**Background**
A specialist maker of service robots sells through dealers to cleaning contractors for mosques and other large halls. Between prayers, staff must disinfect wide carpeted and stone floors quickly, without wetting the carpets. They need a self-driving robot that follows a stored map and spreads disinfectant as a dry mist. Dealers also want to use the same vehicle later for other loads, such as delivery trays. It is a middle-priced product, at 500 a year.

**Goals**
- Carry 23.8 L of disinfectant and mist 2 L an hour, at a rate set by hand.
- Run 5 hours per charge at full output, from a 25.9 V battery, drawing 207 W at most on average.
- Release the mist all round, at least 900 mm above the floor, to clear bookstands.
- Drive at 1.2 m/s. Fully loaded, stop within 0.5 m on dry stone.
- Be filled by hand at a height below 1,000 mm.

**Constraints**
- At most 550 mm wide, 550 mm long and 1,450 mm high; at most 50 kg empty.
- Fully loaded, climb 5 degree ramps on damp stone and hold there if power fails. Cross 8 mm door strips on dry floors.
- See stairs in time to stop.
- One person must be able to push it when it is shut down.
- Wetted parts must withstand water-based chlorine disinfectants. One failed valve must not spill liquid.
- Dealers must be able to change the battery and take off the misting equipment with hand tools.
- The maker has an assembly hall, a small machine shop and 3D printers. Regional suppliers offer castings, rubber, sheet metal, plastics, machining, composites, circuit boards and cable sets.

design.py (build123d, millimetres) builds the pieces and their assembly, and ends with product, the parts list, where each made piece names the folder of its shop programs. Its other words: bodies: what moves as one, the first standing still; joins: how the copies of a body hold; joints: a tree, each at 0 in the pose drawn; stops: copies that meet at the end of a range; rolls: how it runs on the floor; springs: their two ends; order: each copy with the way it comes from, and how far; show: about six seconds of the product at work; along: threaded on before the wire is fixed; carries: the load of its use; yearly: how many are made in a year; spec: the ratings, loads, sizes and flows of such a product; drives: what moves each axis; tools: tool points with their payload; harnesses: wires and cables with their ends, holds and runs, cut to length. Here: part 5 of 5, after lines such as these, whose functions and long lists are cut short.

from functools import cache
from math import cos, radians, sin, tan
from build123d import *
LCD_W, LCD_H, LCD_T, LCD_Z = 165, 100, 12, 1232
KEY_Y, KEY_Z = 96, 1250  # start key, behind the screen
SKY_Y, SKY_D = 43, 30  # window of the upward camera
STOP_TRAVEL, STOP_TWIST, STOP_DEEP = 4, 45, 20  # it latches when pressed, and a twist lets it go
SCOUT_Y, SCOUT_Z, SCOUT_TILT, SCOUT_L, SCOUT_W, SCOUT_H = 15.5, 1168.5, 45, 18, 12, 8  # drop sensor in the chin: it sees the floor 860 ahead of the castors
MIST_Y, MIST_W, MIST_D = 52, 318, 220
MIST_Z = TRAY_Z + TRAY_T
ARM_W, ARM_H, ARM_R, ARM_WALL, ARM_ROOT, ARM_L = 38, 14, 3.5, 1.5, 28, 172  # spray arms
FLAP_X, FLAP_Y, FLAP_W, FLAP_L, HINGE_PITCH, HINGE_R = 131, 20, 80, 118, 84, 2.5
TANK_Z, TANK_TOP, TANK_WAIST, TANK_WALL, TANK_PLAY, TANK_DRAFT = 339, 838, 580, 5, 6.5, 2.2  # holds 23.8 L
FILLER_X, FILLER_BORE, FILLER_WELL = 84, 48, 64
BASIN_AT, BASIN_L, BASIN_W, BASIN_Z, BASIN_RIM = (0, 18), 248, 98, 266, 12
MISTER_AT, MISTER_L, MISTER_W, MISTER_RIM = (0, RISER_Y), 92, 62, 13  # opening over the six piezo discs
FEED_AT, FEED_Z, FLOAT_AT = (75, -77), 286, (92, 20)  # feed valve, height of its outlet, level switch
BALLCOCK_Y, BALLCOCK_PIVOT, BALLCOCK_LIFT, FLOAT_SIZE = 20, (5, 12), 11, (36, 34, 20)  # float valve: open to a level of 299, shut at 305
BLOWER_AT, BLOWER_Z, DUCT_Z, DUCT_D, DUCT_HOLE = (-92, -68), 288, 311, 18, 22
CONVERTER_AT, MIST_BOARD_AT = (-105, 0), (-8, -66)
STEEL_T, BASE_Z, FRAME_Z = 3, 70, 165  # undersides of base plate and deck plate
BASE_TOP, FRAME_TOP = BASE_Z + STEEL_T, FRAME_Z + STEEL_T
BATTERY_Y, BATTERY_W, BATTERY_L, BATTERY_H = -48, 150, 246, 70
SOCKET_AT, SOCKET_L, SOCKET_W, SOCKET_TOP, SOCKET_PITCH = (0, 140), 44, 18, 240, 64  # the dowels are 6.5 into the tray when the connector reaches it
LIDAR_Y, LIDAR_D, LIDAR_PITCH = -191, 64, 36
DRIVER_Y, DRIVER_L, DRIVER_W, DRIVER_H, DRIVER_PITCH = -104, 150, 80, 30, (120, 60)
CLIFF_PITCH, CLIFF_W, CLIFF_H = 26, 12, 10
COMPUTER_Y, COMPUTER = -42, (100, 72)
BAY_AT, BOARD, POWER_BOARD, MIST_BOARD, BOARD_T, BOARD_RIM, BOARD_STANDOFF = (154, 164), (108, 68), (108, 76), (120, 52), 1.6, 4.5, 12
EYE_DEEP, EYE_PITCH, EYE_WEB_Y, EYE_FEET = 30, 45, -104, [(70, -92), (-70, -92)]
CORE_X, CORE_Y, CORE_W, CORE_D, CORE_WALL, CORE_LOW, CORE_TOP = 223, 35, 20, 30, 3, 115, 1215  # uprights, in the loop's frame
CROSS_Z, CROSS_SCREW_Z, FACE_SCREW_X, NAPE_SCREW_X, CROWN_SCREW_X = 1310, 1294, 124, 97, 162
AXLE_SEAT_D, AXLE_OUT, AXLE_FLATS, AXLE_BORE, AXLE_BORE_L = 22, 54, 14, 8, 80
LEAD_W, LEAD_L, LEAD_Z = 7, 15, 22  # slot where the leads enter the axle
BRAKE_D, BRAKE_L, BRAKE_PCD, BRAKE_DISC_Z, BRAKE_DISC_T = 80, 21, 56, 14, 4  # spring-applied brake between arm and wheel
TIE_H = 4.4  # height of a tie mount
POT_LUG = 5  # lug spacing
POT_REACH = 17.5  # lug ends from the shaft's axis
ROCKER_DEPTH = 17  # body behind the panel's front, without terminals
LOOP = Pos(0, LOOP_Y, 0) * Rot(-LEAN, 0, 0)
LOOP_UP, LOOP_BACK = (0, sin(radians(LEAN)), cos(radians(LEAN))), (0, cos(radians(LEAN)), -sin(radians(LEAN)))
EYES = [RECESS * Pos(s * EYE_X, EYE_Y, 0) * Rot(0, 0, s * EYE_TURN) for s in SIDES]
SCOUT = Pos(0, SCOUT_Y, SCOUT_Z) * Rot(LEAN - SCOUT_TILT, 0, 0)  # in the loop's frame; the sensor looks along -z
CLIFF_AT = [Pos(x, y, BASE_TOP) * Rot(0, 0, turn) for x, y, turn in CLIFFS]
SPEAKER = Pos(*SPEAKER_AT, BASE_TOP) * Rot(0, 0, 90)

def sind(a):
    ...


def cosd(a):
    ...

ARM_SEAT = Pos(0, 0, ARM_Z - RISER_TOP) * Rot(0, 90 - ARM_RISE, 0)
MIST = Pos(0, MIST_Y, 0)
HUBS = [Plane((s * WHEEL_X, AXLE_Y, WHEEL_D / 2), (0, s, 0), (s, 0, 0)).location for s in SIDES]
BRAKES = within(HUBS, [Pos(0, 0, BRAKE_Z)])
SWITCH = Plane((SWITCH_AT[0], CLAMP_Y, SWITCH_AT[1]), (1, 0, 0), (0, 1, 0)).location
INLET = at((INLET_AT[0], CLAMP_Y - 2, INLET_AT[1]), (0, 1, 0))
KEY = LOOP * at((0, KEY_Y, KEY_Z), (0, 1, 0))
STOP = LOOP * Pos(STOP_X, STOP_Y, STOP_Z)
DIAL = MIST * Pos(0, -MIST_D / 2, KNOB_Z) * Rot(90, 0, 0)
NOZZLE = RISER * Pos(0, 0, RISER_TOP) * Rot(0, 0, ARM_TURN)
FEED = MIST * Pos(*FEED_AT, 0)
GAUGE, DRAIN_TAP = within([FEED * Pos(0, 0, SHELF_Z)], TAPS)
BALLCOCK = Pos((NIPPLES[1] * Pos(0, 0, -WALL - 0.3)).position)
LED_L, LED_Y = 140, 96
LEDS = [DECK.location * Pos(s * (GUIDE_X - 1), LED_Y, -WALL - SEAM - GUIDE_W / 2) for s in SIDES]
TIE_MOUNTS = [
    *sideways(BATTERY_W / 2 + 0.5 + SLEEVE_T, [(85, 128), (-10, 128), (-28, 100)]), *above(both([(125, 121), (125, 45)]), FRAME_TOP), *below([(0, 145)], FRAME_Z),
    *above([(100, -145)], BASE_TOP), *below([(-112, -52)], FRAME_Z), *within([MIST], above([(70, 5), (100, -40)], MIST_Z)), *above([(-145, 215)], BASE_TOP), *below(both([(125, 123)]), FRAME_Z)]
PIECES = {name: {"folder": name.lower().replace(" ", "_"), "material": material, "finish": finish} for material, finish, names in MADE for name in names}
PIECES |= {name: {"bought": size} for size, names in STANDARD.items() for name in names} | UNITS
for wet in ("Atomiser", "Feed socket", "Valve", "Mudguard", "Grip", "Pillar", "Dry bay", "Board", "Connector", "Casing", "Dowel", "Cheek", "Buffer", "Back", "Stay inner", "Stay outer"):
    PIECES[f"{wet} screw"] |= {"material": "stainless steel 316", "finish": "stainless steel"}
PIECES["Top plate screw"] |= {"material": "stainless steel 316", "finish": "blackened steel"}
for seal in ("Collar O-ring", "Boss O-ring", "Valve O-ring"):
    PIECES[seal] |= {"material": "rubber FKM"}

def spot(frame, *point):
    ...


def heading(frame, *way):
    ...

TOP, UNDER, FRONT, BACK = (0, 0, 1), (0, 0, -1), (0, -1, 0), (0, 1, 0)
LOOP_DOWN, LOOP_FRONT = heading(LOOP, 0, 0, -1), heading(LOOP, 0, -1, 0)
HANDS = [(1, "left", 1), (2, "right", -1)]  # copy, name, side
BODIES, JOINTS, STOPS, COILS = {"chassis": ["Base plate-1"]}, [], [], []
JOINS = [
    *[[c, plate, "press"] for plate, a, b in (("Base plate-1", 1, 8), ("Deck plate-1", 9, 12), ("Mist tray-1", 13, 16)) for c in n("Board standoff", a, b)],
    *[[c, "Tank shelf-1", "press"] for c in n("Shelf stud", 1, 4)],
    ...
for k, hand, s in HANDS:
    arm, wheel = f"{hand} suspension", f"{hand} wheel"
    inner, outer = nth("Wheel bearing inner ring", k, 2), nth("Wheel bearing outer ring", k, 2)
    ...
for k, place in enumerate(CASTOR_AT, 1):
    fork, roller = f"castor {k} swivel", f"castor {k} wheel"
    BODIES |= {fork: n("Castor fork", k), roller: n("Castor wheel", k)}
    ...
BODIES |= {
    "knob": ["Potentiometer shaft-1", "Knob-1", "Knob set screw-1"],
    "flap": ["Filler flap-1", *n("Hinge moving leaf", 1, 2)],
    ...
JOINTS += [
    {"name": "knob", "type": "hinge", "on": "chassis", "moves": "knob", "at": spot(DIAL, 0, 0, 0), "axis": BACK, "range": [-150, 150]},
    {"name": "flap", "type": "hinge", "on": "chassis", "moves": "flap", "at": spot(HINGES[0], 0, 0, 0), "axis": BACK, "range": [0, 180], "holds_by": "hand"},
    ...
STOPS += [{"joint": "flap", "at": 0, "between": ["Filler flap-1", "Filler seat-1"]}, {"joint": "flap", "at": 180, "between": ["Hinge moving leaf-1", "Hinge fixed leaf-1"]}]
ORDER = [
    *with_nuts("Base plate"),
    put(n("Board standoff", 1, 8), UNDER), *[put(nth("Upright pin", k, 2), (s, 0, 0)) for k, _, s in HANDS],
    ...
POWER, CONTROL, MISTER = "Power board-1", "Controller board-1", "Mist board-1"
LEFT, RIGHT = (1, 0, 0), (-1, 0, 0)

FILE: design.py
CABLE_X, CABLE_Y, TAPED_AT = CORE_X + CORE_W / 2, CORE_Y + CORE_D / 2 + 2.4, (330, 620, 900, 1185)


def header(board, ref, **more):
    return {"board": board, "ref": ref, **more}


def port(copy, by, place, out, **more):
    return {"on": copy, "by": by, "at": list(place), "out": list(out), **more}


def tied(k, along, d, up=0):
    return {"tie": f"Tie mount-{k}", "at": spot(Pos(0, 0, up) * TIE_MOUNTS[k - 1], 0, 0, TIE_H + d / 2 + 0.2), "along": list(along)}


def taped(copy, place, along):
    return {"by": "tape", "on": copy, "at": list(place), "along": list(along)}


def wires(a, b, size, amps, **nets):
    """Pin to pin, in order; nets: each with its colour."""
    return [[NETS.get(net, net), f"{a}.{k}", f"{b}.{k}", f"{size} {colour}", amps] for k, (net, colour) in enumerate(nets.items(), 1)]


def harness(name, after, ends, runs, holds=None, **lines):
    return {"name": name, "after": after, "ends": ends, "holds": holds or {}, "runs": runs, **lines}


def usb(name, after, s, y, device, run, amps, holds=None):
    host = port("Computer-1", "USB-A", (s * COMPUTER[0] / 2, COMPUTER_Y + y, USB_Z), (s, 0, 0), row=BACK)
    return harness(name, after, {"host": host, "device": device}, [["host", *run, "device"]], holds, cables=[{"kind": "USB cable", "d": 3.5, "from": "host", "to": "device", "amps": amps}])


def up_the_back(k, x):
    """Tapes on the back of an upright, and the run through them."""
    holds = {f"u{j}": taped(f"Upright-{k}", spot(LOOP, x, CABLE_Y, z), LOOP_UP) for j, z in enumerate(TAPED_AT)}
    return holds, ["u0", *[word for j in (1, 2, 3) for word in (TAPED_AT[j] - TAPED_AT[j - 1], f"u{j}")]]


def on_the_slope(off):
    """A tape halfway up the crosspiece's right shoulder, so far off the middle of the sheet."""
    return taped("Crosspiece-1", spot(LOOP, -210.3 - off * sind(47), SKY_Y, 1280 + off * cosd(47)), heading(LOOP, cosd(47), 0, sind(47))) | {"after": "@crosspiece"}


NETS = {"V24": "+24V", "V12": "+12V", "V3": "+3V3", "V5": "+5V", "V34": "+34V"}
MAIN, HEAVY, FINE = "AWG12 silicone", "AWG16 silicone", "AWG26"
USB_Z, PORT_Y, PORT_Z = FRAME_Z + BOARD_STANDOFF + 9, COMPUTER_Y + COMPUTER[1] / 2, FRAME_Z + BOARD_STANDOFF + 6
DRIVER_TOP, SOCKET_Z = BASE_TOP + DRIVER_H, FRAME_TOP + 8.5
SCREEN_TAPES, SCREEN_RUN = up_the_back(1, CABLE_X + 5)
KEY_TAPES, KEY_RUN = up_the_back(1, CABLE_X - 4)
SKY_TAPES, SKY_RUN = up_the_back(2, -CABLE_X - 5)
STOP_TAPES, STOP_RUN = up_the_back(2, -CABLE_X + 4)
HARNESSES = [
    harness(
        "Battery lead", "@clamp", {"board": header(POWER, "J1"), "pack": port("Battery-1", "lead", (-60, BATTERY_Y + BATTERY_L, 120), BACK, row=TOP)},
        [["board", 135, [-106, 196, 140], [-86, 222, 138], [-64, 224, 122], "pack"]], wires=wires("board", "pack", MAIN, 15, GND="black", VBAT="red")),
    harness(
        "Panel harness", "@clamp",
        {"logic": header(POWER, "J2"), "switch": port("Main switch body-1", "spade 6.3", spot(SWITCH, 0, 0, -ROCKER_DEPTH - 2), FRONT, row=TOP, pitch=7),
         "charger": header(POWER, "J3"), "inlet": port("Charge socket-1", "solder", spot(INLET, 0, 0, -8), FRONT, row=TOP, pitch=5)},
        [["logic", 110, [-168, 188, 122], [-178, 210, 100], "tie"], ["charger", 95, [-176, 198, 118], [-178, 213, 96], "tie"],
         ["tie", 180, [-90, 212, 92], [0, 208, 102], "switch"], ["tie", 145, [-90, 213, 92], [-50, 222, 98], [-30, 226, 103], "inlet"]], {"tie": tied(16, LEFT, 6.8)},
        wires=wires("logic", "switch", "AWG20", 1.9, V24="orange", FUSED="red", RELEASE="violet") + wires("charger", "inlet", HEAVY, 8, CHARGER="red", GND="black")),
    harness(
        "Mist supply", "@deck",
        {"board": header(POWER, "J5"), "deck": port("Deck socket-1", "lead", (-SOCKET_L / 2, SOCKET_AT[1], SOCKET_Z), RIGHT, row=BACK)},
        [["board", 170, [-135, 148, 138], [-100, 150, 160], [-70, 143, 174], "deck"]], wires=wires("board", "deck", HEAVY, 6, GND="black", MIST="red")),
    harness(
        "Mist bus", "@deck", {"board": header(CONTROL, "J3"), "deck": port("Deck socket-1", "lead", (SOCKET_L / 2, SOCKET_AT[1], SOCKET_Z), LEFT, row=BACK)},
        [{"via": ["board", 180, [125, 145, 140], [70, 143, 174], "deck"], "cover": "twisted"}], wires=wires("board", "deck", FINE, 0.05, CANH="yellow", CANL="green")),
    harness(
        "Board link", "@deck", {"power": header(POWER, "J7"), "control": header(CONTROL, "J1")},
        [{"via": ["power", 135, [-180, 175, 125], [-156, 134, 152], "right", 135, "tie", 135, "left", 125, [146, 134, 148], [122, 180, 122], "control"], "cover": "sleeve"}],
        {"right": tied(18, LEFT, 4.8), "tie": tied(11, LEFT, 4.8), "left": tied(17, LEFT, 4.8)},
        wires=wires("power", "control", "AWG24", 0.3, V12="yellow", GND="black", STOP="white", LED="blue", LIVE="green", PLUGGED="grey")),
    harness(
        "Supply harness", "@deck",
        {"drive": header(POWER, "J4"), "aux": header(POWER, "J8"),
         "driver": port("Wheel driver-1", "XT60", (-25, DRIVER_Y + 26, DRIVER_TOP), TOP, row=LEFT), "computer": port("Computer-1", "JST XH 2", (-22, PORT_Y, PORT_Z), BACK, row=LEFT),
         "release": port("Wheel driver-1", "Micro-Fit 2", (-25, DRIVER_Y, DRIVER_TOP), TOP, row=LEFT)},
        [["drive", 95, [-110, 130, 136], [-90, 112, 132], "rear"], ["aux", 135, [-150, 126, 124], [-100, 118, 124], "rear"], ["rear", 100, "front", 140, [-72, -60, 142], [-38, -76, 152], "driver"],
         ["rear", 150, [-80, 50, 150], [-35, 30, 156], [-24, 22, 174], "computer"], ["front", 140, [-72, -62, 138], [-36, -96, 134], "release"]],
        {"rear": tied(4, FRONT, 8.4), "front": tied(5, FRONT, 8)},
        wires=wires("drive", "driver", MAIN, 17, GND="black", DRIVE="red") + wires("aux", "computer", "AWG22", 2.7, RAIL="yellow", GND="black")
        + [["RELEASE", "aux.3", "release.1", "AWG22 violet", 0.9], ["GND", "aux.4", "release.2", "AWG22 black", 0.9]]),
    harness(
        "Signal harness", "@deck",
        {"bus": header(CONTROL, "J2"), "serial": header(CONTROL, "J4"),
         "driver": port("Wheel driver-1", "JST PH 5", (25, DRIVER_Y + 26, DRIVER_TOP), TOP, row=LEFT), "computer": port("Computer-1", "JST XH 3", (22, PORT_Y, PORT_Z), BACK, row=LEFT)},
        [["serial", 85, [105, 120, 120], "rear"], {"via": ["bus", 100, [120, 118, 122], "rear"], "cover": "twisted"},
         {"via": ["rear", 100, "front", 125, [70, -62, 134], [35, -76, 128], "driver"], "cover": "twisted"}, ["rear", 150, [80, 50, 150], [35, 30, 156], [24, 22, 174], "computer"]],
        {"rear": tied(1, FRONT, 3.7), "front": tied(2, FRONT, 3)},
        wires=wires("bus", "driver", FINE, 0.05, CANH="yellow", CANL="green", GND="black", QUICK_STOP="red", ENABLE="white")
        + wires("serial", "computer", FINE, 0.01, TX="white", RX="grey", GND="black")),
    usb(
        "Lidar cable", "@deck", 1, 0, port("Lidar-1", "lead", (LIDAR_D / 2, LIDAR_Y, 84), LEFT), [195, [104, -58, 186], [108, -92, 160], [108, -108, 100], "tie", 105, [92, -175, 86], [66, -188, 88]], 0.5,
        {"tie": tied(12, FRONT, 3.5)}),
    harness(
        "Loudspeaker lead", "@deck",
        {"computer": port("Computer-1", "JST PH 2", (-COMPUTER[0] / 2, COMPUTER_Y, USB_Z), RIGHT, row=BACK), "speaker": port("Loudspeaker-1", "lead", spot(SPEAKER, 27, 0, 13), BACK)},
        [{"via": ["computer", 120, [-88, -58, 184], [-104, -84, 168], "tie", 120, [-108, -46, 135], [-102, -90, 94], "speaker"], "cover": "twisted"}], {"tie": tied(13, BACK, 2)},
        wires=wires("computer", "speaker", FINE, 0.6, SPK_P="red", SPK_N="black")),
    usb(
        "Screen cable", "@right upright", 1, 18, port("Touch screen-1", "USB-C", spot(LOOP, 45, 11, LCD_Z + 10), LEFT, row=LOOP_UP),
        [270, [150, -28, 190], [205, -55, 200], [232, -72, 228], *SCREEN_RUN, 290, spot(LOOP, 222, 56, 1268), spot(LOOP, 175, 52, 1296), spot(LOOP, 120, 34, 1285), spot(LOOP, 95, 18, 1252)], 0.8, SCREEN_TAPES),
    usb(
        "Upward camera cable", "@right upright", -1, 18, port("Upward camera-1", "USB-C", spot(LOOP, -17, SKY_Y, CROSS_Z + 9), RIGHT, row=LOOP_BACK),
        [270, [-150, -28, 190], [-205, -55, 200], [-232, -72, 228], *SKY_RUN, 115, spot(LOOP, -236, 52, 1250), "slope", 110, spot(LOOP, -182, SKY_Y, 1315), "top", 95],
        0.3, SKY_TAPES | {"slope": on_the_slope(3.6), "top": taped("Crosspiece-1", spot(LOOP, -125, SKY_Y, CROSS_Z + 3.8), LEFT) | {"after": "@crosspiece"}}),
    harness(
        "Stop circuit", "@right upright", {"board": header(POWER, "J6"), "button": port("Emergency stop body-1", "JST PH 4", spot(STOP, 0, 0, -STOP_DEEP), LOOP_DOWN, row=LOOP_BACK)},
        [{"via": ["board", 160, [-175, 140, 140], [-122, 142, 160], "d1", 78, "d2", 260, [-150, 10, 175], [-200, -35, 195], [-226, -68, 226], *STOP_RUN,
                  105, spot(LOOP, -228, 52, 1240), "slope", 105, spot(LOOP, -180, 42, 1296), spot(LOOP, -152, 56, 1294), spot(LOOP, -170, 66, 1294), "button"], "cover": "sleeve"}],
        STOP_TAPES | {"slope": on_the_slope(-3.4), "d1": tied(8, FRONT, 3.4), "d2": tied(10, FRONT, 3.4)}, wires=wires("board", "button", FINE, 0.1, V12="yellow", RUN="red", STOP="white", GND="black")),
    harness(
        "Head harness", "@right upright",
        {"board": header(CONTROL, "J5"), "key": port("Start key-1", "JST PH 2", spot(KEY, 0, 0, -14), LOOP_FRONT, row=LOOP_UP),
         "sensor": port("Drop sensor-1", "JST GH 4", spot(LOOP * SCOUT, 0, 2, SCOUT_H), heading(LOOP * SCOUT, *TOP), row=LEFT)},
        [{"via": ["board", 155, [172, 140, 140], [122, 142, 160], "d1", 78, "d2", 260, [150, 10, 175], [200, -35, 195], [226, -68, 226], *KEY_RUN,
                  335, spot(LOOP, 222, 62, 1268), spot(LOOP, 175, 64, 1300), spot(LOOP, 125, 60, 1292), spot(LOOP, 85, 48, 1268), "fork"], "cover": "twisted"},
         {"via": ["fork", 120, spot(LOOP, -30, 38, 1246), spot(LOOP, -14, 56, KEY_Z), "key"], "cover": "twisted"},
         {"via": ["fork", 100, spot(LOOP, -14, 30, 1222), "sensor"], "cover": "twisted"}],
        KEY_TAPES | {"d1": tied(7, FRONT, 3.4), "d2": tied(9, FRONT, 3.4), "fork": taped("Touch screen-1", spot(LOOP, 22, LCD_T + 6, LCD_Z + 10), RIGHT) | {"after": "@face"}},
        wires=wires("board", "sensor", FINE, 0.04, V12="yellow", GND="black", SCOUT_TX="green", SCOUT_RX="grey")
        + [["KEY", "board.5", "key.1", f"{FINE} white", 0.01], ["GND", "board.6", "key.2", f"{FINE} black", 0.01]]),
    harness(
        "Mist inlet", "Mist board-1",
        {"plug": port("Mist plug-1", "lead", (SOCKET_L / 2 + 5, SOCKET_AT[1], MIST_Z + 14), LEFT, row=BACK), "supply": header(MISTER, "J1"), "bus": header(MISTER, "J2")},
        [["plug", 120, spot(MIST, 60, 80, 244), spot(MIST, 70, 45, 240), "tie", 105, spot(MIST, 58, -28, 250), spot(MIST, 44, -42, 268), spot(MIST, 32, -48, 276), "supply"],
         {"via": ["tie", 115, spot(MIST, 64, -34, 248), spot(MIST, 42, -66, 266), "bus"], "cover": "twisted"}], {"tie": tied(14, FRONT, 4.3)},
        wires=[
            ["GND", "plug.1", "supply.2", "AWG18 silicone black", 6], ["MIST", "plug.2", "supply.1", "AWG18 silicone red", 6],
            ["CANH", "plug.3", "bus.1", f"{FINE} yellow", 0.05], ["CANL", "plug.4", "bus.2", f"{FINE} green", 0.05]]),
    harness(
        "Converter lead", "Mist board-1", {"board": header(MISTER, "J3"), "converter": port("Converter-1", "lead", spot(MIST, -72, CONVERTER_AT[1] - 21, 250), FRONT, row=LEFT)},
        [["board", 85, spot(MIST, -54, -52, 278), spot(MIST, -68, -48, 260), "converter"]],
        wires=wires("board", "converter", "AWG18 silicone", 5.4, FOG="red", GND="black") + [["ENABLE", "board.3", "converter.3", "AWG22 white", 0.01]]),
    harness(
        "Atomiser lead", "@dry bay",
        {"converter": port("Converter-1", "lead", spot(MIST, -88, CONVERTER_AT[1] + 21, 248), BACK),
         "atomiser": port("Atomiser-1", "XT30", spot(MIST, MISTER_AT[0] - MISTER_L / 2 + 2, MISTER_AT[1] + 20, 250), RIGHT, row=BACK)},
        [["converter", 52, spot(MIST, -84, 38, 249), "atomiser"]], wires=wires("converter", "atomiser", "AWG18 silicone", 3.7, GND="black", V34="red")),
    harness(
        "Blower lead", "@dry bay", {"board": header(MISTER, "J4"), "blower": port("Blower-1", "lead", spot(MIST, BLOWER_AT[0] + 15, BLOWER_AT[1], BLOWER_Z), LEFT)},
        [["blower", 85, spot(MIST, -35, -62, 284), "board"]], wires=wires("board", "blower", FINE, 0.25, AUX="red", FAN="blue")),
    harness(
        "Feed valve lead", "@dry bay", {"board": header(MISTER, "J6"), "valve": port("Feed valve-1", "lead", spot(FEED, 25, 0, FEED_Z - 14), UNDER)},
        [["valve", 90, spot(MIST, 85, -72, 254), spot(MIST, 54, -60, 270), "board"]], wires=wires("board", "valve", "AWG24", 0.17, AUX="red", VALVE="blue")),
    harness(
        "Level switch lead", "@dry bay", {"board": header(MISTER, "J7"), "switch": port("Level switch-1", "lead", spot(MIST, *FLOAT_AT, BASIN_Z - 6), UNDER)},
        [["board", 125, spot(MIST, 42, -86, 266), spot(MIST, 85, -82, 242), "tie", 80, spot(MIST, 96, 10, 242), "switch"]], {"tie": tied(15, BACK, 2.2)},
        wires=wires("board", "switch", FINE, 0.01, DRY="grey", FULL="white", GND="black")),
    harness(
        "Level sensor lead", "@dry bay", {"board": header(MISTER, "J8"), "sensor": port("Level sensor-1", "lead", spot(GAUGE, 0, 0, 24), RIGHT)},
        [["sensor", 80, spot(MIST, 10, -68, 296), "board"]], wires=wires("board", "sensor", FINE, 0.01, V3="red", LEVEL="white", GND="black")),
    harness(
        "Knob lead", "@casing front", {"board": header(MISTER, "J5"), "pot": port("Potentiometer body-1", "solder", spot(DIAL, 0, 1 - POT_REACH, -3.8), BACK, row=LEFT, pitch=POT_LUG)},
        [["board", 110, spot(MIST, -22, -66, 280), spot(MIST, -6, -72, 303), "pot"]], wires=wires("board", "pot", FINE, 0.001, V3="red", RATE="white", GND="black")),
]
for k, hand, s in HANDS:
    sensors = dict(V5="red", GND="black", HALL_A="yellow", HALL_B="green", HALL_C="blue", NTC="brown", ENC_A="white", ENC_B="grey")
    HARNESSES += [
        harness(
            f"{hand.title()} motor lead", "Wheel driver-1",
            {"motor": port(f"Hub motor stator-{k}", "lead", spot(HUBS[k - 1], 0, 34, LEAD_Z + 4), UNDER),
             "phases": port("Wheel driver-1", "MR30", (s * 62, DRIVER_Y + 14, DRIVER_TOP), TOP, row=BACK, keyed="by its reach", fitted_in_place=True),
             "sensors": port("Wheel driver-1", "JST PH 8", (s * 62, DRIVER_Y - 14, DRIVER_TOP), TOP, row=BACK, keyed="by its reach", fitted_in_place=True)},
            [{"via": ["motor", 185, spot(HUBS[k - 1], 0, 14, LEAD_Z + 4), spot(HUBS[k - 1], 0, 0, 10), spot(HUBS[k - 1], 0, 0, -AXLE_OUT - 4), [s * 90, 8, 96], "tie"], "cover": "sleeve"},
             ["tie", 100, [s * 82, -68, 118], [s * 70, -86, 132], "phases"], ["tie", 120, [s * 86, -90, 112], [s * 72, -114, 122], "sensors"]], {"tie": tied(3 * k, FRONT, 6, up=-1.5)},
            wires=wires("motor", "phases", "AWG18 silicone", 6, U="yellow", V="green", W="blue")
            + [[NETS.get(net, net), f"motor.{j + 3}", f"sensors.{j}", f"AWG28 {colour}", 0.05] for j, (net, colour) in enumerate(sensors.items(), 1)]),
        harness(
            f"{hand.title()} brake lead", "Wheel driver-1",
            {"brake": port(f"Brake body-{k}", "lead", spot(BRAKES[k - 1], 0, BRAKE_D / 2 - 6, 0), (-s, 0, 0)),
             "driver": port("Wheel driver-1", "JST XH 2", (s * 45, DRIVER_Y, DRIVER_TOP), TOP, row=BACK, keyed="by its reach")},
            [["brake", 100, [s * 110, 14, 118], [s * 88, -5, 109], "tie", 110, [s * 74, -66, 120], [s * 50, -92, 130], "driver"]], {"tie": tied(3 * k, FRONT, 2.8, up=3.5)},
            wires=wires("brake", "driver", "AWG24", 0.45, BRAKE="orange", BRAKE_RETURN="violet")),
        harness(
            f"{hand.title()} floor sensor lead", f"Floor sensor-{k}",
            {"sensor": port(f"Floor sensor-{k}", "lead", spot(CLIFF_AT[k - 1], 0, 0, CLIFF_H), TOP),
             "driver": port("Wheel driver-1", "JST GH 3", (s * 55, DRIVER_Y - DRIVER_W / 2, BASE_TOP + 8), FRONT, row=LEFT, keyed="by its reach")},
            [["sensor", 120, [s * 106, -196, 96], [s * 78, -196, 80], [s * 57, -176, 78], "driver"]], wires=wires("sensor", "driver", FINE, 0.02, V5="red", GND="black", FLOOR="white")),
        harness(
            f"{hand.title()} rear sensor lead", f"Floor sensor-{k + 2}",
            {"sensor": port(f"Floor sensor-{k + 2}", "lead", spot(CLIFF_AT[k + 1], 0, 0, CLIFF_H), TOP),
             "driver": port("Wheel driver-1", "JST GH 3", (s * DRIVER_L / 2, DRIVER_Y + 26, BASE_TOP + 10), (s, 0, 0), row=BACK, keyed="by its reach")},
            [["sensor", 110, [s * 86, 210, 104], "rear", 145, "front", 105, [s * 86, -44, 84], [s * 98, -62, 84], "driver"]],
            {name: taped("Battery sleeve-1", (s * (BATTERY_W / 2 + 3.4), y, BASE_TOP + 11), FRONT) for name, y in (("rear", 135), ("front", -5))},
            wires=wires("sensor", "driver", FINE, 0.02, V5="red", GND="black", FLOOR="white")),
        usb(
            f"{hand.title()} depth camera cable", "Computer-1", s, -18, port(f"Depth camera-{k}", "USB-C", spot(EYES[k - 1], s * 45, 0, 9 - EYE_DEEP), heading(EYES[k - 1], s, 0, 0)),
            [100, [s * 105, -64, 192], [s * 122, -85, 205]], 0.4),
        harness(
            f"{hand.title()} light lead", f"@{hand} side",
            {"board": header(*((CONTROL, "J6") if s > 0 else (POWER, "J9"))), "strip": port(f"LED strip-{k}", "solder", spot(LEDS[k - 1], -s, LED_L / 2 - 6, 0), (-s, 0, 0), row=BACK)},
            [["board", 120, [s * 198, 170, 130], [s * 210, 160, 168], "strip"]], wires=wires("board", "strip", FINE, 0.1, V12="yellow", LED="blue")),
    ]

FLOWS = [
    {"of": "water", "bar": 0.05, "in": spot(MIST, FILLER_X, FLAP_Y, TANK_TOP - 14), "out": spot(BALLCOCK, 0, BALLCOCK_Y - 4, 0), "bore": 3},
    {"of": "air", "bar": 0.003, "in": spot(MIST, BLOWER_AT[0] - 13, BLOWER_AT[1], BLOWER_Z), "out": spot(NOZZLE * ARM_SEAT, 0, 0, ARM_ROOT + ARM_L - 4), "bore": 6},
]

product = {
    "name": "Dry-mist disinfection robot",
    "yearly": 500,
    "pieces": PIECES,
    "bodies": BODIES,
    "joins": JOINS,
    "joints": JOINTS,
    "stops": STOPS,
    "springs": COILS,
    "drives": [
        {"joint": f"{hand} wheel", "by": [f"Hub motor stator-{k}", f"Hub motor rotor magnets-{k}"], "rated": 5, "peak": 12, "speed": 840, "brake": True}
        for k, hand, _ in HANDS],
    "rolls": {"along": FRONT, "wheels": [[f"{hand} wheel", f"Tyre-{k}"] for k, hand, _ in HANDS] + [[f"castor {k} wheel", f"Castor wheel-{k}"] for k in range(1, 5)]},
    "tools": [{"on": "Tank-1", "at": [0, MIST_Y - 8, TANK_WAIST], "payload_kg": 23.8}],
    "carries": [{"on": ["Tank shelf-1"], "newtons": 234}],
    "harnesses": HARNESSES,
    "order": ORDER,
    "spec": {"size": [500, 516, 1288], "grams": 44000, "volts": 25.9, "watts": 207, "run_hours": 5, "flows": FLOWS},
    "show": [
        {"move": {"flap": 110}, "seconds": 0.7},
        {"move": {"flap": 0}, "seconds": 0.7},
        {"move": {"knob": 150}, "seconds": 0.8},
        {"light": True, "seconds": 0.3},
        {"move": {"roll": 600}, "seconds": 2.5},
    ],
}
